We are a university research group that plays in the middle-size league of robot soccer and uses the matches as experiments.
We need a new autonomous field player, five robots a year.

1. It drives in any direction and turns on the spot, on carpet. It reaches at least 1.8 m/s in every direction, and 3 m/s² in short bursts.
2. League limits: 520 x 520 mm in plan and 800 mm high. The ball is a size 5 football, 220 mm and 0.43 kg. No more than a third of its diameter may enter the robot's outline.
3. Two people lift it: 30 kg at most.
4. It takes the ball, knows that it has it, and keeps it while driving backward at 1 m/s.
5. It shoots at 5 m/s or more, at a strength that software sets. The next full shot is ready within 4 s.
6. It sees ball and lines all round, from 0.5 m off its centre out to the horizon, and the ball it holds.
7. It carries our computer: 130 x 120 x 45 mm, 0.75 kg, 19 V, 35 W.
8. It runs on 24 V batteries for 45 minutes at 150 W on average. We change them in under five minutes.
9. A red stop button within easy reach takes the power off everything that moves. Releasing it must start nothing. Any stored voltage falls below 60 V within 5 s.
10. It survives running into a goalpost at 1 m/s, and a 100 N sideways knock at its top.
11. We change a wheel between matches with hand tools.

The maker is a small engineering shop with saws, lathes, mills, sheet-metal machines, welding and several kinds of 3D printer. It buys castings, mouldings, springs, extrusions, circuit boards and standard parts from the usual suppliers.

---

**What a match asks of the machine**

I plan on 25 kg. A burst of 3 m/s² then needs 75 N at the floor. A 1 m/s crash brings 12.5 J. A 5 m/s shot puts 5.4 J into the ball, but whatever strikes the ball must be accelerated too. The height limit favours a tall eye. The plan limit squeezes wheels, ball and kicker into one layer.

**Three wheels, all on the floor**

Omni wheels let the robot move any way without steering. Four would share the load, but on a stiff base one can lift off uneven carpet, so they would want suspension. Three always stand. I set them 120 degrees apart, 178 mm from the centre, with one at the rear so that the front stays free for the ball.

The worst direction is along one wheel's own rolling direction. That wheel gives two thirds of the thrust: 50 N x 0.05 m = 2.5 N m. A 70 W motor with a 12:1 gearhead gives 1.4 N m continuously and 4.5 N m at peak. At 400 rpm a 100 mm wheel runs at 2.1 m/s.

The inner rollers touch the floor 168 mm out, so the tipping line lies 84 mm from the centre. At 3 m/s² the centre of mass must stay below 84 x 9.81 / 3 = 275 mm. Batteries, kicker and drives therefore stand on the base plate, under a deck at 208 mm.

**Keeping shocks off the gearhead**

Each wheel has its own steel axle in two 6001 bearings, and the gearhead's keyed shaft plugs into the axle's hollow end. With 82 N on the outer roller row, the outer bearing carries 82 x 31 / 8 = 318 N, against a static rating of 2.4 kN. The wheel slides 20 mm off the axle and drops through a slot in the base plate.

**Holding a ball that wants to roll away**

A plain hollow front holds the ball only while pushing. Backward driving needs something that turns the ball toward the robot. Two levers, toed in 35 degrees, each press a 55 mm driven rubber tyre on the ball. At 700 rpm the tyre runs at 2.0 m/s, and 0.2 N m gives 7.3 N at its rim.

A coil spring presses each lever, with 11 N at rest and 28 N when fully lifted. An oil damper inside it catches passes. A potentiometer on the pivot reads the lever's angle, which tells that the ball is there. Two small omni wheels stop the ball from being drawn in further.

**Twenty joules in eighty millimetres**

A pneumatic cylinder of 25 mm bore at 6 bar would give 24 J. It uses 0.27 litres of free air a shot, so a one-litre bottle let down from 10 to 6 bar lasts some 14 shots. A solenoid recharges from the batteries, and its pulse length sets the strength.

The core is 24 mm steel. At 1.6 T it pulls 460 N; I count on 250 N on average. Over 80 mm that is 20 J, of which the return spring takes 1.5 J. Shared by a 0.7 kg plunger and the ball, the rest gives 5.7 m/s. A capacitor of 1,800 microfarads at 400 V holds 144 J, and a 45 W charger replaces 140 J in 3.1 s. If a shot misses the ball, three rubber rings stop the plunger within 14 mm, at 1.4 kN on average if they take the full 20 J.

**One eye above everything**

Four outward cameras would mean four images to match and process. One upward camera under a convex mirror sees all round at once, at the price of coarse detail far away. The mirror is a hyperboloid, and its view point lies 771 mm above the floor. The camera's mount, the clear tube and the mirror are all centred by one housing, so nothing needs aligning. A black needle under the mirror stops reflections inside the tube.

Three 20 mm square struts carry this head, with the computer on a tray between them. A 100 N knock at 792 mm puts 58 N m on the deck, or 165 N on each front strut's foot. The nearest post is 61 mm away, which bends a strip some 60 mm wide to 112 MPa. At 3 mm thick the 5052 deck holds, with a yield of 193 MPa; 2 mm would give 250 MPa.

**Taking a crash**

Hollow rubber fenders have about 14 mm to give, so a 1 m/s crash means 0.9 kN on average. The 1.5 mm wall alone would dent. A 6 mm aluminium rail stands behind it, screwed to the posts, and the base plate's edge lies 0.3 mm behind the rail. The plate is open behind the rear wheel. There the rail spans 140 mm between posts and reaches 0.9 kN x 140 / 4 / 408 mm³ = 77 MPa. Across the rear corners its screws stand 191 mm apart, which gives 105 MPa even without the plate.

**Two packs and a dangerous capacitor**

One 24 V, 3.3 Ah pack feeds the drives and the other the computer and controls, so a motor surge cannot reset the computer. Each sits in a caddy whose plug mates as it is lowered in. The stop button, within easy reach 524 mm up at the rear, drops a relay that only the start button pulls in again. The relay holds the drives' contactor and the capacitor's charger.

The 400 V circuit floats, and its capacitor and board lie in a nylon box. When the robot is disarmed, 560 ohm empties the capacitor: 1.0 s x ln(400/60) = 1.9 s to 60 V.

The harness lies in layers between kicker and deck, where the boards hang. The camera's cable runs down inside the tower, and each lever's leads need enough slack for its 20 degree swing.

**Making five a year**

At this volume tooling hardly pays; only the roller tyres get a small mould. Plates, walls and rails are laser-cut, and bent or rolled where they need it. Posts and struts are sawn from bar. Drive housings are milled with their bearing seats bored in one set-up, and round pieces are turned. Boxes, caddies and hatches are sintered from nylon, which allows hollow shapes without a mould. Motors, bearings, dampers, fenders, wheel rollers and the camera are bought.

**Putting it together, and getting back in**

The kicker goes on the base plate first. The rear drive unit slides in from behind, the two front ones are lowered and slid inward, and the wheels come up through their slots. Ball holders, trays, posts and rails follow. Deck and tower are built on the bench and lowered on as one. Vision head, walls, panels and packs come last. The three walls come off separately, each with its own fenders.

**Check against the brief**

- Speed: met, 2.1 m/s in the worst direction against 1.8.
- Acceleration: met on torque, 2.5 of 4.5 N m; grip on carpet to be tested. The centre of mass must still be worked out against the 275 mm.
- Size: met as drawn, 500 x 455 mm and 798 mm high. Only 2 mm is left at the top, so the height's tolerances must be added up.
- Ball in the outline: 73.0 mm against 73.3. Met on paper, but a rubber fender's tolerance exceeds the 0.3 mm left, so the support wheels must move forward; measure it on each robot.
- Mass: 25 kg planned. The parts may add up to 27 kg, still under 30. To be weighed.
- Holding the ball backward: to be tested, as is the damper with a hard pass.
- Shot: 5.7 m/s and 3.1 s by estimate; to be tested.
- Sight: met for the field of view; how far off a ball is recognised must be tested. The front cover's corners hide most, out to 263 x 771 / 533 = 380 mm from the centre, against 500. The horizon shows, as the mirror's rim lies 2 mm above its view point. The held ball's centre, 260 mm out, clears the camera housing's shadow: 43 x 661 / 135 = 211 mm.
- Computer: met, with its own 19 V converter, 95 W for 35 W.
- Running time: 158 Wh against 113 Wh. If the drives take 100 of the 150 W, their pack gives 75 of its 79 Wh. That is tight and must be tested; if it falls short, the drives need a bigger pack.
- Pack change: four screws and two plugs; to be timed.
- Stop: met for the power, 1.9 s to 60 V, but missed for the robot itself, which has no brakes and coasts: straight ahead, at 2.1 / cos 30° = 2.4 m/s, it carries 25 x 2.4² / 2 = 72 J, which can hurt whoever stands in its way. Before release, the driver boards must brake the wheels after a stop, even with their supply cut and without tipping the robot, and the stopping distance must be tested. Three things have to be worked out: what switches the boards' transistors once the supply is gone, which motor current keeps the braking under 3 m/s², and which resistor takes the energy. Without one, 72 J could drive the boards' 5 mF from 24 V up to 171 V. The model still lacks this braking.
- Crash and knock: behind the fenders and in the deck, stresses are below the 193 MPa yield at average load; peaks to be tested. A lasting 100 N push would tip the robot over: 79 N m against 25 x 9.81 x 0.084 = 21 N m. I must ask the team how long the knock lasts, and work out whether the head stands a fall. The mouth has no fender, so a goalpost that meets it strikes the ball holders. Their load must be worked out, and that tested too.
- Wheel change: met for the front wheels, with one screw each. The rear one needs wall and rail off first, 18 screws more, which is slower and must be timed.
- The plunger's return spring works at up to about 480 MPa, with little margin for long life. I treat it as a spare part, whose life in shots must be worked out before release.

design.py (build123d, millimetres) builds the pieces and their assembly, and ends with product, the parts list, where each made piece names the folder of its shop programs. Its other words: bodies: what moves as one, the first standing still; joins: how the copies of a body hold; joints: a tree, each at 0 in the pose drawn; flexible: thin and springy; stops: copies that meet at the end of a range; loops: pins that close a linkage; rolls: how it runs on the floor; springs: their two ends; cables: drawn only; order: each copy with the way it comes from, and how far; show: about six seconds of the product at work; along: threaded on before the wire is fixed; beside: lies by the product; prop: only held or worked on; yearly: how many are made in a year; spec: the ratings, loads, sizes and flows of such a product; drives: what moves each axis; tools: tool points with their payload. Part 1 of 4:

FILE: design.py
"""Middle-size league soccer robot: three omni wheels, two ball rollers, a solenoid kicker and a mirror camera.
The front faces -Y, the robot's left is +X, and the mast stands on Z. hand is 1 on the left and -1 on the right."""

from math import atan2, cos, degrees, hypot, radians, sin, sqrt, tan

from build123d import *


HANDS = (1, -1)
PITCH = {3: 0.5, 4: 0.7, 5: 0.8, 6: 1.0}  # ISO metric coarse
CLEAR = {3: 3.4, 4: 4.5, 5: 5.5, 6: 6.6}  # ISO 273 medium
SINK = 2.24  # an ISO 10642 head, in diameters
LEAD, PRESS = 0.5, 0.02  # lead-in chamfers, and how much tighter than its dowel a hole is reamed
EDGE_BREAK = 0.3  # on the cut edges of sheets that are too large to tumble
BALL_D, BALL_Y = 220, -260  # a held ball enters the outline by a third
BALL_AT = (260, -596)

# Base
FLOOR_GAP, BASE_T = 12, 6
BASE_TOP = FLOOR_GAP + BASE_T
DECK_TOP, DECK_T = 208, 3
DECK_Z = DECK_TOP - DECK_T
HALF_W, HALF_L, CORNER, CORNER_R = 230, 212, 105, 30
WALL_T, WALL_GAP, WALL_SEAM, WALL_HOLE, SAFE_R = 1.5, 0.5, 1, 5.2, 4
GUARD_L, GUARD_HIGH, GUARD_LOW = 144, 183, 136  # the sloping wall beside the mouth
MOUTH_X, MOUTH_Y, RECESS_Y = 126, -208, -160
DECK_NOTCH_X, DECK_NOTCH_Y, DECK_NOSE_Y = 162, -64, -146  # room for the roller motors
BAND_H, BAND_PITCH, BAND_PROUD, BAND_WALL = 33.5, 34, 20, 4
RAIL_T, RAIL_TOP, RAIL_PLAY = 6, 80, 0.3  # the frame behind the bumpers, backed by the base plate's edge
RAIL_OUT, RAIL_SCREW_Z = WALL_T + WALL_GAP, (FLOOR_GAP + RAIL_TOP) / 2
POST_W, POST_T, FRONT_POST_Y, POST_Y, POST_X, POST_THREAD, POST_FOOT_IN = 25, 20, -82, 74, 70, 17, 4.5
GUARD_POST_H, GUARD_POST_AT = 110, 126
WALL_SCREW_X, WALL_SCREW_Z, GUARD_SCREW_Z = 6.5, (100, 185), (100,)
DECK_PORT_Y, DECK_PORT_D = 104, 30
HOOD_W, HOOD_PROUD, HOOD_Z, HOOD_WALL = 90, 20, (100, 150, 195, 205), 2  # the cover on the rear left wall: its foot, both knees and its top
HOOD_SCREW = (30, 172)

# Omni wheel
WHEEL_R, WHEEL_AT = 50, 178
BARRELS, BARREL_D, BARREL_L, BARREL_PLAY = 6, 18, 24, 0.2
THRUST_WASHER = (7, 3.2, 0.5)  # nylon, M3: outside, bore, thickness
PIN_D, PIN_L, PIN_PLAY = 3, 32, 0.1
PIN_R = WHEEL_R - BARREL_D / 2
STAR_R, STAR_T, COVER_T, NOTCH_R, STAR_SCREW_R = 47.5, 6, 2, 31.5, 26.5
HUB_D, HUB_T, HUB_PILOT, HUB_RIM, HUB_RECESS, HUB_BOSS = 62, 11, 42, 2, 38, 3.5
KEY_W, KEY_L, KEY_SEAT, KEY_TOP = 4, 10, 3.5, 7.8  # DIN 6885 A 4 x 4 x 10; seat and keyway from the axis

# Drive unit, along the radius from the mast
GEAR_AT, GEAR_D, GEAR_L, GEAR_PILOT, GEAR_PCD, GEAR_SHAFT_L = 125, 42, 42, 28, 35, 21  # 42 mm planetary gearhead
MOTOR_D, MOTOR_L, ENCODER_D, ENCODER_L = 36, 57, 30, 15
FLANGE_T, SPIGOT_D, SPIGOT_L, FLANGE_SCREW = 6, 46, 2, 21.5
HOUSING_W, HOUSING_L, NOSE_D, NOSE_L, LIP_T, LIP_D, CHAMBER_D, CHAMBER_L = 56, 26, 36, 14, 2, 24, 34, 17
HOUSING_AT, HOUSING_FOOT = GEAR_AT + FLANGE_T, WHEEL_R - BASE_TOP
HOUSING_SCREWS, HOUSING_DOWELS = [(-12, 7), (12, 7), (-20, 19), (20, 19)], (8, 20)
DOWEL_D, DOWEL_L, DOWEL_PROUD, DOWEL_PLAY = 6, 12, 4.5, 0.2  # the dowels run in a slot of the base plate, so that a unit slides out sideways
AXLE_D, BEARING_D, BEARING_W, BEARING_RING = 12, 28, 8, 17.1  # 6001-2RS
BEARING_AT = HOUSING_AT + HOUSING_L + NOSE_L - LIP_T - 2 * BEARING_W
BORE_CLIP_D, BORE_CLIP_T, SHAFT_CLIP_D, SHAFT_CLIP_T, CLIP_PLAY = 29.4, 1.2, 11.5, 1, 0.1  # DIN 472 28 and DIN 471 12
AXLE_AT, AXLE_END, COLLAR_D, AXLE_THREAD = 134, WHEEL_AT + 6, 16, 12
AXLE_SEAT, AXLE_SLIP = AXLE_D + 0.01, AXLE_D - 0.02  # m5 under the bearings; spacer and hub slide on
QUILL_D, QUILL_L, QUILL_BORE, QUILL_DEPTH = 22, 16, AXLE_D + 0.05, 13.5  # the axle's hollow end takes the gearhead's keyed shaft
SPACER_AT = BEARING_AT + 2 * BEARING_W
HUB_KEY_AT, GEAR_KEY_AT = WHEEL_AT, 139.5
WHEEL_SLIDE = 20  # a wheel slides so far off its axle, and drops through its slot with the axle between two inner barrels
WHEEL_SLOT = (2 * WHEEL_R + 4, 157.5, 218, 8)  # length, inner and outer radius, corners

# Kicker, forward from the mast
KICK_Z, STROKE, OVERRUN = 105, 80, 14  # room for the buffer to give under a shot that misses the ball
YOKE_BACK, YOKE_L, YOKE_D, YOKE_WALL = -20, 110, 60, 4
YOKE_FRONT = YOKE_BACK + YOKE_L
PLATE_W, PLATE_T, ARCH_R, TIE_AT, PLATE_FOOT_X = 70, 10, 22, 27.5, 28.5
TIE_BORE_D, TIE_BORE_L = 10, 6  # counterbores for the tie screws' heads, DIN 974
CORE_D, ROD_D, SLIDE_PLAY, TOMMY_D, TOMMY_AT = 24, 16, 0.2, 4, 28
BOBBIN_TUBE, BOBBIN_NECK, BOBBIN_CHEEK, BOBBIN_L, LEAD_HOLE_AT, LEAD_HOLE_D = 28, 31, 6, YOKE_L - 0.4, 16, 8
COIL_D, WRAP_T = 49.6, 1  # the wrap covers winding and cheeks, which leaves 6 mm of creepage to the yokes
BUSH_D, BUSH_T, BUSH_SPIGOT, BUSH_SCREW_R, PAD_D, PAD_T = 50, 6, 4, 20.5, 32, 8
BUFFERS, BUFFER_D, BUFFER_BORE, BUFFER_T, SEAT_T = 3, 50, 34, 12, 8
CORE_TIP = YOKE_FRONT + PLATE_T - BUSH_SPIGOT - OVERRUN - STROKE
CORE_BACK = YOKE_BACK - PLATE_T - BUFFERS * BUFFER_T - STROKE
CORE_L = CORE_TIP - CORE_BACK
FACE_AT, FACE_D, FACE_T, FACE_RIM, FACE_SOCKET = YOKE_FRONT + PLATE_T + BUSH_T + PAD_T, 50, 14, 9, 3
ROD_L, PLUNGER_THREAD = FACE_AT + FACE_SOCKET - CORE_TIP, 18
BOBBIN_TAIL = 4  # the bobbin's rear neck ends inside the yoke, which leaves a pocket for the return spring
RETURN_SPRING = dict(wire=1.7, outer=28.8, active_coils=13, free_length=138, fitted_length=YOKE_BACK - BOBBIN_TAIL - CORE_BACK)  # 5 to 32 N; the core guides it, and the overrun leaves it short of solid

# Ball holder, in an upright plane through the held ball: back from its centre, up from the floor, and outward
TOE, PIVOT, LEVER_REST, LEVER_LIFT, SKEW = 35, (172, 96), 48, 20, 39.5
HOLDER_T, HOLDER_FACE, HOLDER_FEET, HOLDER_THREAD = 30, -16, (125, 170), 13
HOLDER_OUTLINE = [(105, BASE_TOP), (186, BASE_TOP), (186, 72), (242, 122), (242, 142), (222, 142), (202, 127), (149, 127), (149, 80), (128, 58), (105, 58)]
HOLDER_WINDOW = (159, 51, 28)  # back, up, diameter
LEVER_T, LEVER_W, LEVER_ROOT, LEVER_BEND_R, LEVER_FACE, KNEE, SHIN = 6, 32, 42, 9, -14, 58, 45
LEVER_HEAD = [(-23, 27), (2, 35), (21, -1), (9, -18), (-16, -18)]  # round the roller's axis: onward, and away from the ball
STOP_R, STOP_D, STOP_L, STOP_PLAY, DAMPER_ARM, DAMPER_ANCHOR, DAMPER_OUT = 26, 5, 20, 1, 45, (232, 132), 2
PIVOT_D, PIVOT_NECK, PIVOT_HEAD, PIVOT_HEAD_T, PIVOT_SCREW_R, PIVOT_L, PIVOT_END, PIVOT_FLAT = 12, 15, 34, 4, 12.5, 52, 6, 2.5
PIVOT_BEARING = (24, 6, 26.5, 1.5, 15.8)  # F6901ZZ: outside, width, flange, flange width, inner ring
PIVOT_SEAT = PIVOT_BEARING[0] - 0.01  # M7, a light press
SENSOR_D, SENSOR_T, SENSOR_EARS, SENSOR_ROTOR, SENSOR_FLAT, SENSOR_RECESS = 32, 14.5, 21, 10, 9.5, 5
SLEEVE_D, SLEEVE_BORE, SLEEVE_COLLAR, EYE_D, EYE_W = 7, 4.2, 11, 11.4, 6
DAMPER_D, DAMPER_BODY, DAMPER_COLLAR, DAMPER_CUP, CUP_D, CUP_T, DAMPER_ROD = 12, 50, 15, 14.5, 17, 1.5, 3
SUPPORT, SUPPORT_D, SUPPORT_W = (113, 48), 38, 16
TYRE_D, TYRE_W, TYRE_CROWN, RIM_D, ROLLER_OFF, ROLLER_BOSS_D, ROLLER_BOSS_L = 55, 18, 3, 40, 19, 16, 8
WORM_BOX, WORM_NOSE, WORM_HOLES, WORM_TURN = (46, 32, 24), 14, [(x, y) for x in (-9, 24) for y in (-9, 9)], 110
WORM_MOTOR_D, WORM_MOTOR_L, WORM_SHAFT_D, WORM_SHAFT_L = 28, 62, 6, 22

# Tower
HEAD_Z, HEAD_T, STRUT, STRUT_THREAD = 562, 6, 20, 16
LEAN, FRONT_Y, STRUT_X, SPLAY = 15, -140, 182, 22.5  # the front face, from the deck
SIDE_TURN, SIDE_AT, SIDE_Z = 125, 110, 250  # the side faces: their bearing from the front, and their distance from the mast at a height
REAR_Y, REAR_LEAN, FOOT_W, FOOT_H = 198, 25, 25, 24
COVER_T3, COVER_EDGE, COVER_TOP, LIP_W, LIP_R, LIP_ANGLE, LIP_L = 3, (226, 31), (116, 261), 296, 10, 40, 5  # half width, and way up the face
PANEL_T, PANEL_EDGE, PANEL_TOP = 2, (113, 263), (64, 364)
COVER_SCREW_V, PANEL_SCREW_V, RIB = (45, 247), (280, 332), (300, 8, 5, 115)  # rib: length, width, height, way up the face
SIDE_OUTLINE = [(-233, 2), (92, 2), (101, 16), (8, 319), (-74, 319)]  # toward the rear, and up the face
PATCH = (32, 50, -48, 112)  # hook-and-loop patch on the right panel
SHELF_T, SHELF_R, SHELF_LEG, SHELF_HOLE, CLINCH_D = 2, 2, 22, 13, 5.4
TRAY = dict(top=285, front=170, side=(-160, 90), port=(0, 92, 34))
SHELF = dict(top=440, front=99, side=(-85, 42), port=(0, 30, 30))
HEAD_OUTLINE = [(64, -47), (42, 22), (14, 58), (-14, 58), (-42, 22), (-64, -47)]
CARD_W, CARD_H, CARD_T, TAPE, TAPE_T = 104, 104, 1, 36, 2.5
FRONT_CARD_V, SIDE_CARD, CARD_OFF = 318, (9, 236), 28  # side cards: toward the rear, up the face, and off it
BOX_Z, BOX_TOP, BOX_FRONT, BOX_BACK, BOX_WALL, BOX_APRON = 445, 505, 52, 115, 2.5, 24
BOX_SCREWS, STOP_Y, STOP_BUTTON_D, LAMP_AT = (238, 251), 101, 16, (-24, 70)
ROCKER, ROCKER_PLAY, ROCKER_AT = (19, 12.7), 0.25, (22.5, 63.5)  # the main switch and its panel cut-out
START_AT, START_D = (-31, 60), 7  # the start button

# Vision head
CAN_D, CAN_BORE, CAN_LAND, CAN_TOP = 86, 68, 12, 636
TUBE_D, TUBE_WALL, TUBE_TOP, TUBE_PLAY, TUBE_SCREW_Z, TUBE_SCREW_TURN = 80, 3, 786, 0.2, 629, -135
TUBE_SEAT, TUBE_HOLE = 40, 4.5  # the seat takes a blow on the mirror head; the screws, in wide holes, only keep the tube in it
TUBE_Z = CAN_TOP - TUBE_SEAT
TUBE_END_D, TUBE_END_L = 79, (TUBE_SEAT + 0.5, 12.5)  # the cast tube's lower and upper end are turned true
CORD_D, GLAND_Z, GLAND_W, GLAND_D = 1.5, (TUBE_Z + 5, CAN_TOP - 3), 2, 81.4  # two O-rings, squeezed by a fifth, centre the tube
CAP_D, CAP_Z, CAP_TOP, SHADE_D, SHADE_T = 87, 774, 792, 190, 1.5
MIRROR_Z, MIRROR_R, MIRROR_PILOT = 757, 36.5, 12
MIRROR_A, MIRROR_C = 33, 47  # a hyperboloid whose far focus is the lens's pupil: it shows all from the robot's rim to the horizon
NEEDLE_L, NEEDLE_D, NEEDLE_TIP, NEEDLE_WAIST, NEEDLE_SHANK = 60, 5, 1.4, (3, 12), (3, 6)
CAMERA_W, CAMERA_L, CAMERA_Z, MOUNT_D, MOUNT_L, C_MOUNT = 29, 30, 588, 28, 8, 25.4  # C mount 1"-32
LENS_D, LENS_NECK, LENS_STEP, LENS_TOP = 35, 30, 654, 688
HAT_D, HAT_BORE, HAT_PILOT_L, HAT_WEB_T, HAT_PLAY, CAN_SCREW_R = 73, 62, 8, 6, 0.05, 26  # the mount centres the camera's nose in the housing that centres the mirror
HAT_WEB = CAMERA_Z + CAMERA_L
BRACKET_W, BRACKET_FOOT, BRACKET_H, BRACKET_SCREW, CAMERA_SCREW_Z = 20, 28, 28, (5.5, 23.5), (595, 608)
HEAD_PORT_D = 36  # passes a USB 3 plug with locking screws

# Electrics
PACK, PACK_AT, PACK_PLAY, PACK_WALL, PACK_SCREW, FOOT_T = (48, 117, 90), 183, 0.5, 2.5, 40, 4
BAY_FLOOR, BAY_RIM, BAY_PLAY = 7, 40, 0.4
CADDY = (PACK[0] / 2 + PACK_PLAY + PACK_WALL, PACK[1] / 2 + PACK_PLAY + PACK_WALL)  # half width and half length
CADDY_FLOOR, CADDY_RIM, UPRIGHT_W, HANDLE, HANDLE_PLAY = 5, 46, 30, (14, 12), 0.5
XT60, XT60_NOSE, XT60_AT, XT60_Z, XT60_HOLDER, XT60_PITCH, XT60_LEAD = (8.2, 16), (5.8, 13.4, 7), (-34.5, -22), 42, (13, 22), 7.2, 6  # the plug that mates as a pack is lowered in
STRAP_W, STRAP_T, STRAP_ROOM = 20, 1.2, 1.8
HATCH, HATCH_IN, HATCH_HIGH, HATCH_LOW, HATCH_WALL, HATCH_HOLE, HATCH_SCREW = (86, 164), 7, 16, 7, 2, (73, 128), 73
HV_AT, HV_BOX, HV_WALL, HV_FLOOR, HV_BOSS, LID_T = (148, 19), (132, 80, 110), 2.5, 4, (63, 37), 3
HV_SCREWS, STORE_X, STORE_Z, STORE_D, STORE_L, STORE_POLES, KICK_BOARD_Z = [(-25, 30), (25, 30), (0, -30)], -62, 30, 51, 105, 11, 64
LID_PORT_X, LID_PORT_D = 50, 18  # one port for 24 V and the signal, one for 400 V
CHARGER, CHARGER_SCREW = (70, 50, 24), 28
CONVERTER, CONVERTER_AT, CONVERTER_SCREW = (74, 60, 32), (-165, 16), 44
CONTACTOR, CONTACTOR_AT, CONTACTOR_SCREW, CONTACTOR_STUDS = (38, 40, 64), (-88, 54), 27, 10
PC, PC_Y, PC_PAD, PC_STOP = (130, 120, 45), -25, 3, (50, 62.5)  # four stops keep it from sliding under its strap in a crash
COMPASS, COMPASS_Y = (40, 30, 14), -25
BOARD_T, BOARD_Z, BOARD_CORNER, BOARD_HOLE_D, BOARD_HOLE_IN, STANDOFF_D = 1.6, 198, 2, 3.2, 4, 4.2
DRIVER, POWER, CONTROL, KICK_BOARD = (70, 56), (100, 110), (110, 80), (110, 68)
DRIVERS_AT = [(0, 154), (-65, 40), (150, -26), (65, -26), (-65, -26)]  # rear, right and left wheel; left and right roller
POWER_AT, CONTROL_AT = (-168, -5), (55, 44)  # the fuses hang in a row just behind the right wall
MOTORS = ("rear wheel", "right wheel", "left wheel", "left roller", "right roller")
DRIVER_PLUGS = {"supply": (0, -21), "motor": (0, 22), "signal": (-17, -21)}
POWER_PLUGS = {**{motor: (-19, y) for motor, y in zip(MOTORS, (-10, 0, 10, 20, 30))}, "left pack": (-12, -45), "right pack": (-15, 42), "contactor in": (-26, -32.5), "contactor out": (-26, -20.5),
               "switch": (6, 46), "converter": (19, 46), "kicker": (32, 46), "panel": (38, 22), "contactor coil": (42, -22), "control": (28, -48)}
MAIN_FUSE_AT = (-37.5, -39)
CONTROL_PLUGS = {**{f"{motor} {kind}": (x, y) for motor, y in zip(MOTORS, (-24, -12, 0, 12, 24)) for kind, x in (("driver", 38), ("encoder", -38))},
                 "left lever": (-7, 33), "right lever": (-21, 33), "kicker": (7, 33), "power": (21, 33)}
KICK_PLUGS = {"supply": (-47, 17), "charger in": (-47, 3), "signal": (-47, -16), "coil": (23, -6), "charger out": (39, 0), "plus": (44, 15), "minus": (44, -15)}

FLIP = Rot(180, 0, 0)
UP = (Align.CENTER, Align.CENTER, Align.MIN)
DOWN = (Align.CENTER, Align.CENTER, Align.MAX)


# ---- Places

def sind(a):
    return sin(radians(a))


def cosd(a):
    return cos(radians(a))


def tand(a):
    return tan(radians(a))


def frame(origin, x, z):
    return Location(Plane(origin=origin, x_dir=x, z_dir=z))


def ring(radius, count, start=0):
    return [Rot(0, 0, start + k * 360 / count) * Pos(radius, 0, 0) for k in range(count)]


def corners(x, y):
    return [(-x, -y), (x, -y), (x, y), (-x, y)]


def at_height(place, z):
    """An upright place over or under the given one."""
    return Pos(place.position.X, place.position.Y, z)


def after_bend(edge, t, r, angle):
    """Where a sheet goes on after a bend that starts at edge (X onward, the sheet from Z = 0 to t; positive folds up)."""
    centre = t + r if angle > 0 else -r
    return edge * Pos(0, 0, centre) * Rot(0, -angle, 0) * Pos(0, 0, -centre)


# Drive units: Z runs out along the axle from the mast, Y is up. Rear, right, left.
UNITS = [Rot(0, 0, a) * frame((0, 0, WHEEL_R), (-1, 0, 0), (0, 1, 0)) for a in (0, 120, 240)]
ROWS = [Pos(0, 0, -HUB_T / 2) * FLIP * Rot(0, 0, 180), Pos(0, 0, HUB_T / 2) * Rot(0, 0, 90)]  # inner and outer row of barrels
BARREL_SEATS = [p * Pos(0, 0, STAR_T - PIN_D / 2) * Rot(90, 0, 0) for p in ring(PIN_R, BARRELS)]
STAR_SCREWS = ring(STAR_SCREW_R, 3, 180 / BARRELS)
ON_TOP = Rot(-90, 0, 0)  # in a drive unit or the kicker: Z up
BELOW = Rot(90, 0, 0)

KICKER = frame((0, 0, KICK_Z), (1, 0, 0), (0, -1, 0))
YOKE_PLATES = [KICKER * Pos(0, 0, z) for z in (YOKE_BACK - PLATE_T, YOKE_FRONT)]
PLATE_FEET = [Pos(x, BASE_TOP - KICK_Z, PLATE_T / 2) * BELOW for x in (-PLATE_FOOT_X, PLATE_FOOT_X)]


def holder(hand, back, up, out):
    """A place in the ball holder's plane, with Z outward."""
    return frame((0, BALL_Y, 0), (hand * sind(TOE), cosd(TOE), 0), (hand * cosd(TOE), -sind(TOE), 0)) * Pos(back, hand * up, out)


def lever(hand):
    return holder(hand, *PIVOT, LEVER_FACE) * Rot(0, 0, hand * (180 - LEVER_REST))


def on_lever_arc(radius, angle):
    return PIVOT[0] - radius * cosd(angle), PIVOT[1] + radius * sind(angle)


LEVER_TOP = Pos(KNEE, 0, 0) * Rot(0, -SKEW, 0) * Pos(SHIN, 0, 0)
PIVOT_SCREWS = ring(PIVOT_SCREW_R, 3, 60)
STOP_PIN, DAMPER_PIN = on_lever_arc(STOP_R, LEVER_REST + LEVER_LIFT / 2), on_lever_arc(DAMPER_ARM, LEVER_REST)
DAMPER_L = hypot(DAMPER_ANCHOR[0] - DAMPER_PIN[0], DAMPER_ANCHOR[1] - DAMPER_PIN[1])
DAMPER_SPRING = dict(wire=1.4, outer=16, active_coils=10, free_length=68, fitted_length=DAMPER_L - DAMPER_COLLAR - DAMPER_CUP - CUP_T)


def roller_motor(hand):
    return LEVER_TOP * Pos(0, 0, LEVER_T) * Rot(0, 0, -hand * WORM_TURN)


def damper(hand):
    """From the eye on the post, Z toward the eye on the lever, X along the pins."""
    slope = degrees(atan2(DAMPER_PIN[1] - DAMPER_ANCHOR[1], DAMPER_PIN[0] - DAMPER_ANCHOR[0]))
    return holder(hand, *DAMPER_ANCHOR, DAMPER_OUT) * Rot(0, 0, hand * slope) * Rot(0, 90, 0)


def guard(hand):
    """The wall beside the mouth, from the front corner: Y up, Z outward."""
    return frame((hand * HALF_W, CORNER - HALF_L, 0), (1, hand, 0), (hand, -1, 0))


HOOD = frame((HALF_W - CORNER / 2, HALF_L - CORNER / 2, 0), (-1, 1, 0), (1, 1, 0))  # on the rear left wall: Y up, Z outward
HOOD_SCREWS = [Pos(h * HOOD_SCREW[0], HOOD_SCREW[1], -WALL_T) * FLIP for h in HANDS]

# Posts: Z up, Y toward the wall
POST_IN = WALL_T + POST_T / 2
POSTS = [Pos(h * (HALF_W - POST_IN), y, BASE_TOP) * Rot(0, 0, -90 * h) for h in HANDS for y in (FRONT_POST_Y, POST_Y)] + [Pos(h * POST_X, HALF_L - POST_IN, BASE_TOP) for h in HANDS]
GUARD_POSTS = [at_height(guard(h) * Pos(-h * GUARD_POST_AT, 0, -POST_IN), BASE_TOP) * Rot(0, 0, -135 * h) for h in HANDS]


def post_holes(heights):
    return [Pos(x, POST_T / 2, z - BASE_TOP) * Rot(-90, 0, 0) for z in heights for x in (-WALL_SCREW_X, WALL_SCREW_X)]


WALL_SCREWS = [p * q * Pos(0, 0, WALL_T) for posts, heights in ((POSTS, WALL_SCREW_Z), (GUARD_POSTS, GUARD_SCREW_Z)) for p in posts for q in post_holes(heights)]
RAIL_SCREWS = [p * q * Pos(0, 0, -WALL_GAP) for p in POSTS + GUARD_POSTS for q in post_holes([RAIL_SCREW_Z])]

# The tower's faces: Y up the slope, Z outward
FRONT = frame((0, FRONT_Y, DECK_TOP), (1, 0, 0), (0, -cosd(LEAN), sind(LEAN)))
REAR_STRUT = Pos(0, REAR_Y, DECK_TOP + FOOT_H) * Rot(REAR_LEAN, 0, 0)
FRONT_STRUTS = {h: FRONT * Pos(h * STRUT_X, 0, -STRUT / 2) * Rot(0, 0, h * SPLAY) * Rot(-90, 0, 0) for h in HANDS}


def side(hand):
    return Rot(0, 0, hand * SIDE_TURN) * Pos(0, -SIDE_AT, SIDE_Z) * Rot(90 - LEAN, 0, 0)


def on_struts(ways_up):
    return [Pos(h * (STRUT_X - v * tand(SPLAY)), v, 0) for v in ways_up for h in HANDS]


def strut_end(strut, z, inward):
    """The upright screw at a strut's end: it crosses the strut's middle half way down its thread."""
    axis = Plane(strut).z_dir
    spot = strut.position + axis * ((z + inward * STRUT_THREAD / 2 - strut.position.Z) / axis.Z)
    return Pos(spot.X, spot.Y, z) * (FLIP if inward > 0 else Location())


STRUTS = [(FRONT_STRUTS[1], DECK_TOP), (FRONT_STRUTS[-1], DECK_TOP), (REAR_STRUT, DECK_TOP + FOOT_H)]
STRUT_FEET, STRUT_TOPS = [strut_end(s, z, 1) for s, z in STRUTS], [strut_end(s, HEAD_Z, -1) for s, _ in STRUTS]


def shelf_flanges(shelf):
    """Front, left, right and rear flange of a shelf: where its bend starts, its width, its angle and its holes."""
    top, (start, end), out = shelf["top"], shelf["side"], []
    front = -FRONT_Y - (top - DECK_TOP) * tand(LEAN) - STRUT / cosd(LEAN)
    beside = SIDE_AT - (top - SIDE_Z) * tand(LEAN)
    rear = REAR_Y - (top - DECK_TOP - FOOT_H) * tand(REAR_LEAN) - STRUT / 2 / cosd(REAR_LEAN)
    for bearing, far, middle, width, lean in ((0, front, 0, 2 * shelf["front"], LEAN), *((h * SIDE_TURN, beside, h * (start + end) / 2, end - start, LEAN) for h in HANDS), (180, rear, 0, STRUT, REAR_LEAN)):
        edge = Rot(0, 0, bearing - 90) * Pos(far - (SHELF_R + SHELF_T) * tand(45 - lean / 2), middle, top - SHELF_T)
        hole = after_bend(edge, SHELF_T, SHELF_R, lean - 90) * Pos(SHELF_HOLE, 0, SHELF_T)
        spread = STRUT_X - (FRONT.inverse() * hole).position.Y * tand(SPLAY) if bearing == 0 else width / 2 - 15
        out.append((edge, width, lean - 90, [hole] if bearing == 180 else [hole * Pos(0, h * spread, 0) for h in HANDS]))
    return out


def shelf_holes(*flanges):
    return [hole for shelf in (TRAY, SHELF) for k in flanges for hole in shelf_flanges(shelf)[k][3]]


SHELF_SCREWS = [hole * Pos(0, 0, STRUT) for hole in shelf_holes(0, 3)]
BOX_SEATS = [REAR_STRUT * Pos(0, STRUT / 2, z) * Rot(-90, 0, 0) for z in BOX_SCREWS]
CAN_SCREWS = ring(CAN_SCREW_R, 3, -90)
TUBE_SCREWS = [p * Rot(0, 90, 0) for p in ring(CAN_D / 2, 3, TUBE_SCREW_TURN)]
BRACKET_SCREWS = [(h * BRACKET_SCREW[0], BRACKET_SCREW[1]) for h in HANDS]

BAYS = [Rot(0, 0, 90 - 45 * h) * Pos(PACK_AT, 0, 0) for h in HANDS]  # X outward
HATCHES = [b * Pos(-HATCH_IN, 0, 0) for b in BAYS]
CADDIES = [b * Pos(0, 0, BASE_TOP + BAY_FLOOR) for b in BAYS]
HV = Pos(*HV_AT, BASE_TOP)
STORE = Pos(STORE_X, 0, STORE_Z) * Rot(0, 90, 0)  # the capacitor lies in its box
LID = HV * Pos(0, 0, HV_BOX[2])
KICK_BOARD_AT = HV * Pos(0, 0, KICK_BOARD_Z)
HUNG = [(Pos(*xy, BOARD_Z) * FLIP, size) for xy, size in (*((xy, DRIVER) for xy in DRIVERS_AT), (POWER_AT, POWER), (CONTROL_AT, CONTROL))]  # boards under the deck, parts down


def board_holes(size):
    return corners(size[0] / 2 - BOARD_HOLE_IN, size[1] / 2 - BOARD_HOLE_IN)


BOARD_SEATS = [place * Pos(x, y, 0) for place, size in HUNG for x, y in board_holes(size)]
PC_STOPS = [Pos(x, PC_Y + y, TRAY["top"] - SHELF_T) for x, y in corners(*PC_STOP)]

# What is screwed to the base plate
UNIT_SCREWS = [at_height(u * Pos(x, 0, HOUSING_AT + z), FLOOR_GAP) * FLIP for u in UNITS for x, z in HOUSING_SCREWS]
YOKE_SCREWS = [at_height(p * q, FLOOR_GAP) * FLIP for p in YOKE_PLATES for q in PLATE_FEET]
HOLDER_SCREWS = [at_height(holder(h, s, 0, HOLDER_FACE - HOLDER_T / 2), FLOOR_GAP) * FLIP for h in HANDS for s in HOLDER_FEET]
POST_FEET = [at_height(p * Pos(0, -POST_FOOT_IN, 0), FLOOR_GAP) * FLIP for p in POSTS + GUARD_POSTS]
FLOOR_SCREWS = [
    *(b * Pos(0, h * PACK_SCREW, BASE_TOP + FOOT_T) for b in BAYS for h in HANDS),
    *(HV * Pos(x, y, HV_FLOOR) for x, y in HV_SCREWS),
    *(Pos(CONVERTER_AT[0] + h * CONVERTER_SCREW, CONVERTER_AT[1], BASE_TOP + FOOT_T) for h in HANDS),
    *(Pos(CONTACTOR_AT[0], CONTACTOR_AT[1] + h * CONTACTOR_SCREW, BASE_TOP + FOOT_T) for h in HANDS),
]
HATCH_SCREWS = [b * Pos(0, h * HATCH_SCREW, DECK_TOP + FOOT_T) for b in HATCHES for h in HANDS]


# ---- Features

def half_section(*points):
    """A turned piece's section, as (radius, z)."""
    with BuildSketch(Plane.XZ) as sketch:
        Polygon(*points, align=None)
    return sketch.sketch


def outline(points, radius=0, on=Plane.XY):
    with BuildSketch(on) as sketch:
        shape = Polygon(*points, align=None)
        if radius:
            fillet(shape.vertices(), radius)
    return sketch.sketch


def plan(inset):
    """The base's octagon, so far inside the wall's outer face."""
    x, y, cut = HALF_W - inset, HALF_L - inset, CORNER - inset * (2 - sqrt(2))
    with BuildSketch() as sketch:
        shape = Polygon((x - cut, -y), (x, cut - y), (x, y - cut), (x - cut, y), (cut - x, y), (-x, y - cut), (-x, cut - y), (cut - x, -y), align=None)
        fillet(shape.vertices().sort_by(Axis.Y)[2:], CORNER_R - inset)
    return sketch.sketch


def drill(places, d, depth):
    """Holes that go down -Z from each place."""
    with Locations(*places):
        Cylinder(d / 2, depth, align=DOWN, mode=Mode.SUBTRACT)


def tap(places, d, depth):
    """Blind threads, drilled three pitches deeper."""
    drill(places, d, depth)
    drill(places, d - PITCH[d], depth + 3 * PITCH[d])


def sink(places, d, depth):
    """Countersunk clearance holes."""
    drill(places, CLEAR[d], depth)
    with Locations(*places):
        Cone(d / 2, SINK * d / 2, (SINK - 1) * d / 2, align=DOWN, mode=Mode.SUBTRACT)


def bend(edge, width, t, r, angle):
    """Adds a bend to a sheet, and gives the place where the sheet goes on."""
    with BuildSketch(Plane(edge * Pos(0, 0, t / 2) * Rot(0, 90, 0))) as section:
        Rectangle(t, width)
    plane = Plane(edge * Pos(0, 0, t + r if angle > 0 else -r))
    revolve(section.sketch, Axis(plane.origin, plane.y_dir * (-1 if angle > 0 else 1)), abs(angle))
    return after_bend(edge, t, r, angle)


def leg(start, length, width, t, radius):
    """Adds the flat that follows a bend, with its far corners rounded."""
    with BuildSketch(Plane(start)) as flat:
        shape = Rectangle(length, width, align=(Align.MIN, Align.CENTER))
        fillet(shape.vertices().group_by(Axis.X)[-1], radius)
    extrude(flat.sketch, t, dir=Plane(start).z_dir)


def slab(sketch, height, mode=Mode.ADD, way=(0, 0, 1)):
    extrude(sketch, height, dir=way, mode=mode)


def break_edges(sheet, t, size=EDGE_BREAK):
    """Chamfers a sheet's cut edges on both sides."""
    rims = [edge for face in sheet.faces() if face.area < t * face.outer_wire().length / 2 for edge in face.edges()]
    if size:
        chamfer([edge for edge in rims if rims.count(edge) == 1], size)


def inside(place, places):
    """Places of the robot, as the piece that stands at place sees them."""
    return [place.inverse() * p for p in places]


def make_ring(outer, inner, height):
    with BuildPart() as part:
        with BuildSketch():
            Circle(outer / 2)
            Circle(inner / 2, mode=Mode.SUBTRACT)
        extrude(amount=height)
    return part.part


def make_race(outer, inner, width):
    """A ring of a ball bearing, with its corners broken."""
    with BuildPart() as part:
        add(make_ring(outer, inner, width))
        chamfer(part.edges().filter_by(GeomType.CIRCLE), 0.2)
    return part.part


# ---- Base

def make_base_plate():
    with BuildPart() as part:
        with BuildSketch():
            add(plan(RAIL_OUT + RAIL_T + RAIL_PLAY))
            with BuildLine():
                ThreePointArc((-MOUTH_X, MOUTH_Y), (0, RECESS_Y), (MOUTH_X, MOUTH_Y))
                Polyline((MOUTH_X, MOUTH_Y), (MOUTH_X + 20, MOUTH_Y - 20), (-MOUTH_X - 20, MOUTH_Y - 20), (-MOUTH_X, MOUTH_Y))
            make_face(mode=Mode.SUBTRACT)
            length, inner, outer, corner = WHEEL_SLOT
            with PolarLocations((inner + outer) / 2, 3, 90):
                RectangleRounded(outer - inner, length, corner, mode=Mode.SUBTRACT)
            with PolarLocations(inner, 3, 90):
                SlotCenterToCenter(2 * (inner - HOUSING_AT - HOUSING_DOWELS[0]), DOWEL_D + DOWEL_PLAY, mode=Mode.SUBTRACT)
        extrude(amount=BASE_T)
        break_edges(part, BASE_T)
        here = Pos(0, 0, FLOOR_GAP)
        sink(inside(here, UNIT_SCREWS + YOKE_SCREWS + HOLDER_SCREWS), 5, BASE_T)
        sink(inside(here, POST_FEET), 6, BASE_T)
        drill([at_height(p, BASE_T) for p in FLOOR_SCREWS], 4, BASE_T)
    return part.part


def make_deck():
    with BuildPart() as part:
        with BuildSketch() as sketch:
            add(plan(WALL_T + WALL_GAP))
            with Locations((0, DECK_NOSE_Y - 50)):
                Rectangle(2 * HALF_W, 100, mode=Mode.SUBTRACT)
            with Locations((0, DECK_NOTCH_Y - 60)):
                RectangleRounded(2 * DECK_NOTCH_X, 120, 10, mode=Mode.SUBTRACT)
            fillet(sketch.vertices().group_by(Axis.Y)[0], SAFE_R)
            with Locations(*HATCHES):
                RectangleRounded(*HATCH_HOLE, 4, mode=Mode.SUBTRACT)
            with Locations((0, DECK_PORT_Y)):
                Circle(DECK_PORT_D / 2, mode=Mode.SUBTRACT)
        extrude(amount=DECK_T)
        break_edges(part, DECK_T)
        drill([at_height(p, DECK_T) for p in POSTS + STRUT_FEET], CLEAR[6], DECK_T)
        drill([at_height(p, DECK_T) for p in BOARD_SEATS], STANDOFF_D, DECK_T)
        drill([at_height(p, DECK_T) for p in HATCH_SCREWS], CLINCH_D, DECK_T)
    return part.part


def make_post(height, screws, capped):
    """The rail lies in its rebate, and the wall on its face."""
    rebate = WALL_GAP + RAIL_T
    with BuildPart() as part:
        Box(POST_W, POST_T, height, align=UP)
        with Locations((0, (POST_T - rebate) / 2, 0)):
            Box(POST_W, rebate, RAIL_TOP + WALL_GAP - BASE_TOP, align=UP, mode=Mode.SUBTRACT)
        tap([Pos(0, -POST_FOOT_IN, 0) * FLIP] + [Pos(0, 0, height)] * capped, 6, POST_THREAD)
        tap(post_holes(screws), 4, 10)
        drill(post_holes([RAIL_SCREW_Z]), 4, POST_T)
    return part.part


def make_deck_post():
    return make_post(DECK_Z - BASE_TOP, WALL_SCREW_Z, True)


def make_guard_post():
    return make_post(GUARD_POST_H, GUARD_SCREW_Z, False)


REAR_REGION = [(-250, POST_Y + WALL_SEAM / 2), (250, POST_Y + WALL_SEAM / 2), (250, 250), (-250, 250)]


def left_region(guard_length):
    inner, outer = ((guard(1) * Pos(-guard_length, 0, z)).position for z in (-20, 20))
    return [(inner.X, inner.Y), (outer.X, outer.Y), (250, outer.Y), (250, POST_Y - WALL_SEAM / 2), (inner.X, POST_Y - WALL_SEAM / 2)]


def band(inset, t, region):
    """The part of a band round the base that lies in a region of the plan."""
    with BuildSketch(Plane.XY.offset(FLOOR_GAP)) as sketch:
        add(plan(inset))
        add(plan(inset + t), mode=Mode.SUBTRACT)
        add(outline(region), mode=Mode.INTERSECT)
    return sketch.sketch


def make_rail(region):
    with BuildPart() as part:
        slab(band(RAIL_OUT, RAIL_T, region), RAIL_TOP - FLOOR_GAP)
        sink(RAIL_SCREWS, 4, RAIL_T)
    return part.part


def make_rear_rail():
    return make_rail(REAR_REGION)


def make_side_rail():
    """Drawn for the left side; turned over, it serves on the right."""
    return make_rail(left_region(GUARD_POST_AT + POST_W / 2))


def make_rear_wall(edge_break=EDGE_BREAK):
    with BuildPart() as part:
        slab(band(0, WALL_T, REAR_REGION), DECK_TOP - FLOOR_GAP)
        break_edges(part, WALL_T, edge_break)
        drill(WALL_SCREWS, WALL_HOLE, WALL_T)
        drill([HOOD * p for p in HOOD_SCREWS], CLEAR[3], WALL_T)
    return part.part


def make_wall_cover():
    """A hollow hood, screwed on from inside the wall."""
    # Its foot is blunt, one wall high, as a feather edge would not sinter
    with BuildPart() as part:
        extrude(outline([(HOOD_Z[0], 0), *zip(HOOD_Z, (HOOD_WALL, HOOD_PROUD, HOOD_PROUD, 0))], on=Plane.YZ), HOOD_W / 2, both=True)
        offset(amount=-HOOD_WALL, openings=part.faces().sort_by(Axis.Z)[0], kind=Kind.INTERSECTION)
        with Locations(*((h * HOOD_SCREW[0], HOOD_SCREW[1]) for h in HANDS)):
            Cylinder(3.5, HOOD_PROUD - 1, align=UP)
        drill(HOOD_SCREWS, 2.3, WALL_T + 10)
    return part.part


def make_left_wall(edge_break=EDGE_BREAK):
    with BuildPart() as part:
        slab(band(0, WALL_T, left_region(GUARD_L)), DECK_TOP - FLOOR_GAP)
        extrude(outline([(-20, DECK_TOP), (-GUARD_L, DECK_TOP), (-GUARD_L, GUARD_LOW), (-20, GUARD_HIGH)], on=Plane(guard(1))), 3, both=True, mode=Mode.SUBTRACT)
        fillet([part.edges().sort_by_distance((guard(1) * Pos(u, v, -WALL_T / 2)).position)[0] for u, v in ((-20, DECK_TOP), (-GUARD_L, GUARD_LOW))], SAFE_R)
        break_edges(part, WALL_T, edge_break)
        drill(WALL_SCREWS, WALL_HOLE, WALL_T)
    return part.part


def make_right_wall(edge_break=EDGE_BREAK):
    with BuildPart() as part:
        add(mirror(make_left_wall(edge_break), Plane.YZ, mode=Mode.PRIVATE))
    return part.part


def make_fender(*points):
    """A hollow D profile, laid along one wall from the seam on the left; each wall comes off with its own."""
    start, onward = Vector(points[0]), (Vector(points[1]) - Vector(points[0])).normalized()
    with BuildPart() as part:
        with BuildLine() as path:
            FilletPolyline(*points, radius=CORNER_R)
        with BuildSketch(Plane(start, x_dir=(1, 0, 0), z_dir=onward)):
            for wall, mode in ((0, Mode.ADD), (BAND_WALL, Mode.SUBTRACT)):
                r, reach = BAND_H / 2 - wall, BAND_PROUD - BAND_H / 2
                with BuildLine():
                    ThreePointArc((reach, -r), (reach + r, 0), (reach, r))
                    Polyline((reach, r), (wall * 0.6, r), (wall * 0.6, -r), (reach, -r))
                make_face(mode=mode)
        sweep(path=path.line)
    return part.part


def make_bumper():
    half = [(HALF_W, POST_Y + WALL_SEAM / 2), (HALF_W, HALF_L - CORNER), (HALF_W - CORNER, HALF_L)]
    return make_fender(*half, *((-x, y) for x, y in reversed(half)))


def make_side_bumper():
    end = (guard(1) * Pos(-GUARD_L, 0, 0)).position
    return make_fender((HALF_W, POST_Y - WALL_SEAM / 2), (HALF_W, CORNER - HALF_L), (end.X, end.Y))


def make_hatch():
    """A shallow hood over a battery bay, highest toward the tower. Two ribs keep the caddy down on its plug."""
    x, y = HATCH[0] / 2, HATCH[1] / 2
    with BuildPart() as part:
        for wall, mode in ((0, Mode.ADD), (HATCH_WALL, Mode.SUBTRACT)):
            with BuildPart(mode=mode):
                slab(outline(corners(x - wall, y - 14 - wall if wall else y), 10 - wall), HATCH_HIGH)
                extrude(outline([(-x, HATCH_HIGH - wall), (x, HATCH_LOW - wall), (x, 30), (-x, 30)], on=Plane.XZ), y, both=True, mode=Mode.SUBTRACT)
        with Locations(*((HATCH_IN, h * PACK_SCREW, FOOT_T) for h in HANDS)):
            Box(HANDLE[0], 2 * HATCH_WALL, HATCH_LOW + 2.5 - FOOT_T, align=UP)
        drill([Pos(0, h * HATCH_SCREW, HATCH_HIGH) for h in HANDS], 9, HATCH_HIGH - FOOT_T)
        drill([Pos(0, h * HATCH_SCREW, FOOT_T) for h in HANDS], CLEAR[4], FOOT_T)
    return part.part


# ---- Omni wheel and drive unit

def star_outline():
    with BuildSketch() as sketch:
        Circle(STAR_R)
        with PolarLocations(NOTCH_R + 15, BARRELS):
            RectangleRounded(30, BARREL_L + 2 * (THRUST_WASHER[2] + BARREL_PLAY), 2.5, mode=Mode.SUBTRACT)
        Circle(HUB_PILOT / 2 + 0.025, mode=Mode.SUBTRACT)
    return sketch.sketch


def make_wheel_star():
    with BuildPart() as part:
        slab(star_outline(), STAR_T)
        with BuildSketch(Plane.XY.offset(STAR_T)):
            with PolarLocations(PIN_R, BARRELS):
                SlotCenterToCenter(PIN_L, PIN_D + PIN_PLAY, rotation=90)
        extrude(amount=-PIN_D, mode=Mode.SUBTRACT)
        drill([p * Pos(0, 0, STAR_T) for p in STAR_SCREWS], CLEAR[4], STAR_T)
    return part.part


def make_wheel_cover():
    with BuildPart() as part:
        slab(star_outline(), COVER_T)
        drill([p * Pos(0, 0, COVER_T) for p in STAR_SCREWS], CLEAR[4], COVER_T)
    return part.part


def make_wheel_hub():
    z, bore, pilot = HUB_T / 2, AXLE_D / 2, HUB_PILOT / 2
    with BuildPart() as part:
        revolve(half_section(
            (bore + LEAD, -z), (HUB_RECESS / 2, -z), (HUB_RECESS / 2, -z - HUB_RIM), (pilot - LEAD, -z - HUB_RIM), (pilot, -z - HUB_RIM + LEAD), (pilot, -z),
            (HUB_D / 2 - LEAD, -z), (HUB_D / 2, LEAD - z), (HUB_D / 2, z - LEAD), (HUB_D / 2 - LEAD, z), (pilot, z), (pilot, z + HUB_BOSS - LEAD), (pilot - LEAD, z + HUB_BOSS),
            (bore, z + HUB_BOSS), (bore, LEAD - z)), Axis.Z)
        with Locations((0, KEY_TOP / 2, 0)):
            Box(KEY_W, KEY_TOP, 2 * HUB_T, mode=Mode.SUBTRACT)
        drill([row * p for row in ROWS for p in STAR_SCREWS], 4, HUB_T)
    return part.part


def make_barrel():
    """Its skin is part of the wheel's circle."""
    end, z, bore = sqrt(WHEEL_R**2 - (BARREL_L / 2) ** 2) - PIN_R, BARREL_L / 2, (PIN_D + PIN_PLAY) / 2
    with BuildPart() as part:
        with BuildSketch(Plane.XZ):
            with BuildLine():
                ThreePointArc((end, -z), (BARREL_D / 2, 0), (end, z))
                Polyline((end, z), (bore, z), (bore, -z), (end, -z))
            make_face()
        revolve(axis=Axis.Z)
    return part.part


def key_outline(z):
    with BuildSketch(Plane(Pos(0, KEY_SEAT, z) * ON_TOP)) as sketch:
        SlotOverall(KEY_L, KEY_W, rotation=90)
    return sketch.sketch


def make_key():
    with BuildPart() as part:
        extrude(key_outline(0), KEY_W)
    return part.part


def make_axle():
    """Its end screw clamps hub, spacer and both inner rings against the collar."""
    r, slip, bore, length = AXLE_SEAT / 2, AXLE_SLIP / 2, QUILL_BORE / 2, AXLE_END - AXLE_AT
    seat, spacer = BEARING_AT - AXLE_AT, SPACER_AT - AXLE_AT
    with BuildPart() as part:
        revolve(half_section(
            (0, QUILL_DEPTH), (bore, QUILL_DEPTH), (bore, LEAD), (bore + LEAD, 0), (QUILL_D / 2, 0), (QUILL_D / 2, QUILL_L), (COLLAR_D / 2, QUILL_L), (COLLAR_D / 2, seat),
            (r, seat), (r, spacer), (slip, spacer), (slip, length - LEAD), (slip - LEAD, length), (0, length)), Axis.Z)
        with BuildSketch(Plane(Pos(0, KEY_SEAT, 0) * ON_TOP)):
            SlotOverall(2 * (QUILL_DEPTH - 1), KEY_W, rotation=90)
        extrude(amount=QUILL_D / 2, mode=Mode.SUBTRACT)
        extrude(key_outline(HUB_KEY_AT - AXLE_AT), KEY_W, mode=Mode.SUBTRACT)
        tap([Pos(0, 0, length)], 5, AXLE_THREAD)
    return part.part


def make_axle_spacer():
    return make_ring(COLLAR_D, AXLE_D + 0.1, WHEEL_AT - HUB_T / 2 - SPACER_AT)


def make_drive_housing():
    half, end = HOUSING_W / 2, HOUSING_L + NOSE_L
    clip = BEARING_AT - HOUSING_AT
    with BuildPart() as part:
        with BuildSketch() as sketch:
            Polygon((-half, -HOUSING_FOOT), (half, -HOUSING_FOOT), (half, half), (-half, half), align=None)
            fillet(sketch.vertices().group_by(Axis.Y)[-1], 5)
        extrude(amount=HOUSING_L)
        Cylinder(NOSE_D / 2, end, align=UP)
        revolve(half_section(
            (0, 0), (SPIGOT_D / 2, 0), (SPIGOT_D / 2, SPIGOT_L + 0.5), (CHAMBER_D / 2, SPIGOT_L + 0.5), (CHAMBER_D / 2, CHAMBER_L), (BEARING_D / 2 + LEAD, CHAMBER_L), (BEARING_D / 2, CHAMBER_L + LEAD),
            (BEARING_D / 2, clip - BORE_CLIP_T - CLIP_PLAY), (BORE_CLIP_D / 2, clip - BORE_CLIP_T - CLIP_PLAY), (BORE_CLIP_D / 2, clip), (BEARING_D / 2, clip),
            (BEARING_D / 2, end - LIP_T), (LIP_D / 2, end - LIP_T), (LIP_D / 2, end), (0, end)), Axis.Z, mode=Mode.SUBTRACT)
        tap([Pos(x, y, 0) * FLIP for x, y in corners(FLANGE_SCREW, FLANGE_SCREW)], 4, 11)
        tap([Pos(x, -HOUSING_FOOT, z) * BELOW for x, z in HOUSING_SCREWS], 5, 11)
        drill([Pos(0, -HOUSING_FOOT, z) * BELOW for z in HOUSING_DOWELS], DOWEL_D - PRESS, DOWEL_L - DOWEL_PROUD + 0.5)
    return part.part


def make_motor_flange():
    top = FLANGE_T + SPIGOT_L
    with BuildPart() as part:
        slab(outline(corners(HOUSING_W / 2, HOUSING_W / 2), 5), FLANGE_T)
        Cylinder(SPIGOT_D / 2 - 0.02, top, align=UP)
        chamfer(part.edges().group_by(Axis.Z)[-1], 0.3)
        drill([FLIP], GEAR_PILOT + 0.02, 2.5)
        drill([FLIP], 18, top)
        sink([p * Pos(0, 0, top) for p in ring(GEAR_PCD / 2, 4)], 4, top)
        drill([Pos(x, y, FLANGE_T) for x, y in corners(FLANGE_SCREW, FLANGE_SCREW)], CLEAR[4], FLANGE_T)
    return part.part


def make_wheel_motor():
    """Gearhead, motor and encoder, from the gearhead's face."""
    with BuildPart() as part:
        Cylinder(GEAR_PILOT / 2, 2, align=UP)
        for d, length in ((GEAR_D, GEAR_L), (MOTOR_D, GEAR_L + MOTOR_L), (ENCODER_D, GEAR_L + MOTOR_L + ENCODER_L)):
            Cylinder(d / 2, length, align=DOWN)
        drill([Pos(0, 0, 2)], AXLE_D + 0.1, 22)
        drill(ring(GEAR_PCD / 2, 4), 4, 10)
    return part.part


def make_wheel_motor_shaft():
    with BuildPart() as part:
        with Locations((0, 0, -20)):
            Cylinder(AXLE_D / 2, GEAR_SHAFT_L + 20, align=UP)
        extrude(key_outline(GEAR_KEY_AT - GEAR_AT), KEY_W)
    return part.part


def make_circlip(outer, inner, t):
    with BuildPart() as part:
        add(make_ring(outer, inner, t))
        with Locations((0, -outer / 2, 0)):
            Box(inner / 5, outer, t, align=UP, mode=Mode.SUBTRACT)
    return part.part

# ---- Kicker

def make_yoke_plate():
    """Its arch straddles the rear wheel's motor."""
    half, foot = PLATE_W / 2, BASE_TOP - KICK_Z
    with BuildPart() as part:
        with BuildSketch() as sketch:
            Polygon((-half, foot), (half, foot), (half, half), (-half, half), align=None)
            fillet(sketch.vertices().group_by(Axis.Y)[-1], 6)
            with Locations((0, foot)):
                SlotCenterToCenter(2 * (WHEEL_R - BASE_TOP), 2 * ARCH_R, rotation=90, mode=Mode.SUBTRACT)
            Circle(BOBBIN_NECK / 2 + 0.1, mode=Mode.SUBTRACT)
        extrude(amount=PLATE_T)
        tap(PLATE_FEET, 5, 11)
    return part.part


def make_front_yoke():
    with BuildPart() as part:
        add(make_yoke_plate())
        ties = [Pos(x, y, PLATE_T) for x, y in corners(TIE_AT, TIE_AT)]
        drill(ties, CLEAR[5], PLATE_T)
        drill(ties, TIE_BORE_D, TIE_BORE_L)
        drill([p * Pos(0, 0, PLATE_T) for p in ring(BUSH_SCREW_R, 4)], 4, PLATE_T)
    return part.part


def make_rear_yoke():
    with BuildPart() as part:
        add(make_yoke_plate())
        drill([Pos(x, y, PLATE_T) for x, y in corners(TIE_AT, TIE_AT)], 5, PLATE_T)
    return part.part


def make_yoke_tube():
    with BuildPart() as part:
        add(make_ring(YOKE_D, YOKE_D - 2 * YOKE_WALL, YOKE_L))
        drill([Pos(0, YOKE_D / 2, LEAD_HOLE_AT) * ON_TOP], LEAD_HOLE_D, 2 * YOKE_WALL)
    return part.part


def make_bobbin():
    bore, neck, tube, cheek, end = (CORE_D + SLIDE_PLAY) / 2, BOBBIN_NECK / 2, BOBBIN_TUBE / 2, COIL_D / 2, BOBBIN_L
    with BuildPart() as part:
        revolve(half_section(
            (bore, -BOBBIN_TAIL), (neck - LEAD, -BOBBIN_TAIL), (neck, LEAD - BOBBIN_TAIL), (neck, 0), (cheek, 0), (cheek, BOBBIN_CHEEK), (tube, BOBBIN_CHEEK), (tube, end - BOBBIN_CHEEK),
            (cheek, end - BOBBIN_CHEEK), (cheek, end), (neck, end), (neck, end + PLATE_T - LEAD), (neck - LEAD, end + PLATE_T), (bore, end + PLATE_T)), Axis.Z)
    return part.part


def make_coil_wrap():
    with BuildPart() as part:
        add(make_ring(COIL_D + 2 * WRAP_T, COIL_D, BOBBIN_L))
        drill([Pos(0, YOKE_D / 2, LEAD_HOLE_AT) * ON_TOP], LEAD_HOLE_D, 2 * YOKE_WALL)
    return part.part


def make_front_bush():
    r, bore = CORE_D / 2, ROD_D / 2 + 0.15
    with BuildPart() as part:
        revolve(half_section((bore, -BUSH_SPIGOT), (r - LEAD, -BUSH_SPIGOT), (r, LEAD - BUSH_SPIGOT), (r, 0), (BUSH_D / 2, 0), (BUSH_D / 2, BUSH_T), (bore, BUSH_T)), Axis.Z)
        drill([p * Pos(0, 0, BUSH_T) for p in ring(BUSH_SCREW_R, 4)], CLEAR[4], BUSH_T)
    return part.part


def make_plunger_bar(d, length, tommy):
    """A bar through its cross hole holds it while its threads are tightened."""
    with BuildPart() as part:
        Cylinder(d / 2, length, align=UP)
        chamfer(part.edges().filter_by(GeomType.CIRCLE), LEAD)
        tap([FLIP, Pos(0, 0, length)], 6, PLUNGER_THREAD)
        drill([Pos(0, d / 2, tommy) * ON_TOP], TOMMY_D, d)
    return part.part


def make_plunger_core():
    return make_plunger_bar(CORE_D, CORE_L, TOMMY_AT)


def make_kick_rod():
    return make_plunger_bar(ROD_D, ROD_L, ROD_L - TOMMY_AT)


def make_kick_face():
    r, socket = FACE_D / 2, ROD_D / 2 + 0.05
    with BuildPart() as part:
        revolve(half_section((0, FACE_SOCKET), (socket, FACE_SOCKET), (socket, 0), (r - LEAD, 0), (r, LEAD), (r, FACE_RIM), (r / 2, FACE_T), (0, FACE_T)), Axis.Z)
        sink([Pos(0, 0, FACE_T)], 6, FACE_T)
    return part.part


def make_stop_pad():
    return make_ring(PAD_D, ROD_D + 0.6, PAD_T)


def make_buffer_ring():
    return make_ring(BUFFER_D, BUFFER_BORE, BUFFER_T)


def make_spring_seat():
    return make_ring(BUFFER_D, CLEAR[6], SEAT_T)


def make_spring(spring):
    return make_ring(spring["outer"], spring["outer"] - 2 * spring["wire"], spring["fitted_length"])


def make_return_spring():
    return make_spring(RETURN_SPRING)


# ---- Ball holder

def make_damper_spring():
    return make_spring(DAMPER_SPRING)


def make_holder_post():
    """The same either way up, so that it serves on both sides. Its thickness sets the bearings wide apart, against a ball that hits the roller from the side."""
    with BuildPart() as part:
        with BuildSketch() as sketch:
            Polygon(*HOLDER_OUTLINE, align=None)
            fillet([v for v in sketch.vertices() if v.Y > BASE_TOP + 1], 9)
        extrude(amount=HOLDER_T)
        drill([Pos(*PIVOT, HOLDER_T)], PIVOT_SEAT, HOLDER_T)
        drill([Pos(*HOLDER_WINDOW[:2], HOLDER_T)], HOLDER_WINDOW[2], HOLDER_T)
        drill([Pos(*STOP_PIN, HOLDER_T)], STOP_D - PRESS, HOLDER_T)
        for face in (Pos(0, 0, HOLDER_T), FLIP):
            tap([Pos(*spot, 0) * face for spot in (DAMPER_ANCHOR, SUPPORT)], 4, HOLDER_THREAD)
            tap([Pos(PIVOT[0], PIVOT[1] + h * SENSOR_EARS, 0) * face for h in HANDS], 3, 8)
        tap([Pos(s, BASE_TOP, HOLDER_T / 2) * BELOW for s in HOLDER_FEET], 5, 11)
    return part.part


def make_left_lever():
    half, root, set_back = LEVER_W / 2, LEVER_ROOT / 2, (LEVER_BEND_R + LEVER_T) * tand(SKEW / 2)
    with BuildPart() as part:
        with BuildSketch():
            Circle(root)
            Polygon((0, -root), (STOP_R, -root), (DAMPER_ARM, -half), (KNEE - set_back, -half), (KNEE - set_back, half), (DAMPER_ARM, half), (STOP_R, root), (0, root), align=None)
            swing = LEVER_LIFT / 2 - degrees(STOP_PLAY / 2 / STOP_R)
            SlotArc(CenterArc((0, 0), STOP_R, -swing, 2 * swing, mode=Mode.PRIVATE), STOP_D + STOP_PLAY, mode=Mode.SUBTRACT)
        extrude(amount=LEVER_T)
        bend(Pos(KNEE - set_back, 0, 0), LEVER_W, LEVER_T, LEVER_BEND_R, SKEW)
        with BuildSketch(Plane(LEVER_TOP)):
            shape = Polygon((set_back - SHIN, -half), (-32, -half), *((x, -y) for x, y in LEVER_HEAD), (-32, half), (set_back - SHIN, half), align=None)
            fillet([v for v in shape.vertices() if v.X > -30], 6)
        extrude(amount=LEVER_T, dir=Plane(LEVER_TOP).z_dir)
        drill([Pos(0, 0, LEVER_T)], PIVOT_NECK + 0.1, LEVER_T)
        drill([p * Pos(0, 0, LEVER_T) for p in PIVOT_SCREWS], 4, LEVER_T)
        drill([Pos(DAMPER_ARM, 0, LEVER_T)], 4, LEVER_T)
        drill([roller_motor(1)], 10.2, LEVER_T)
        drill([roller_motor(1) * Pos(x, y, 0) for x, y in WORM_HOLES], CLEAR[3], LEVER_T)
    return part.part


def make_right_lever():
    with BuildPart() as part:
        add(mirror(make_left_lever(), Plane.XZ, mode=Mode.PRIVATE))
    return part.part


SHOULDER = HOLDER_FACE + PIVOT_BEARING[3] - LEVER_FACE - LEVER_T  # the pivot shaft's shoulder and clip, from under its head
CLIP_AT = SHOULDER - HOLDER_T - 2 * PIVOT_BEARING[3] - 0.1


def make_pivot_shaft():
    r, end, step, groove = PIVOT_D / 2 - 0.005, PIVOT_END / 2 - 0.005, SENSOR_FLAT - PIVOT_L, CLIP_AT - SHAFT_CLIP_T - CLIP_PLAY
    with BuildPart() as part:
        revolve(half_section(
            (0, -PIVOT_L), (end - LEAD, -PIVOT_L), (end, LEAD - PIVOT_L), (end, step), (r - 0.3, step), (r, step + 0.3),
            (r, groove), (SHAFT_CLIP_D / 2, groove), (SHAFT_CLIP_D / 2, CLIP_AT), (r, CLIP_AT), (r, SHOULDER),
            (PIVOT_NECK / 2, SHOULDER), (PIVOT_NECK / 2, 0), (PIVOT_HEAD / 2, 0), (PIVOT_HEAD / 2, PIVOT_HEAD_T), (0, PIVOT_HEAD_T)), Axis.Z)
        with Locations((PIVOT_FLAT + 1, 0, -PIVOT_L)):
            Box(2, PIVOT_END, SENSOR_FLAT, align=UP, mode=Mode.SUBTRACT)
        drill([p * Pos(0, 0, PIVOT_HEAD_T) for p in PIVOT_SCREWS], CLEAR[4], PIVOT_HEAD_T)
    return part.part
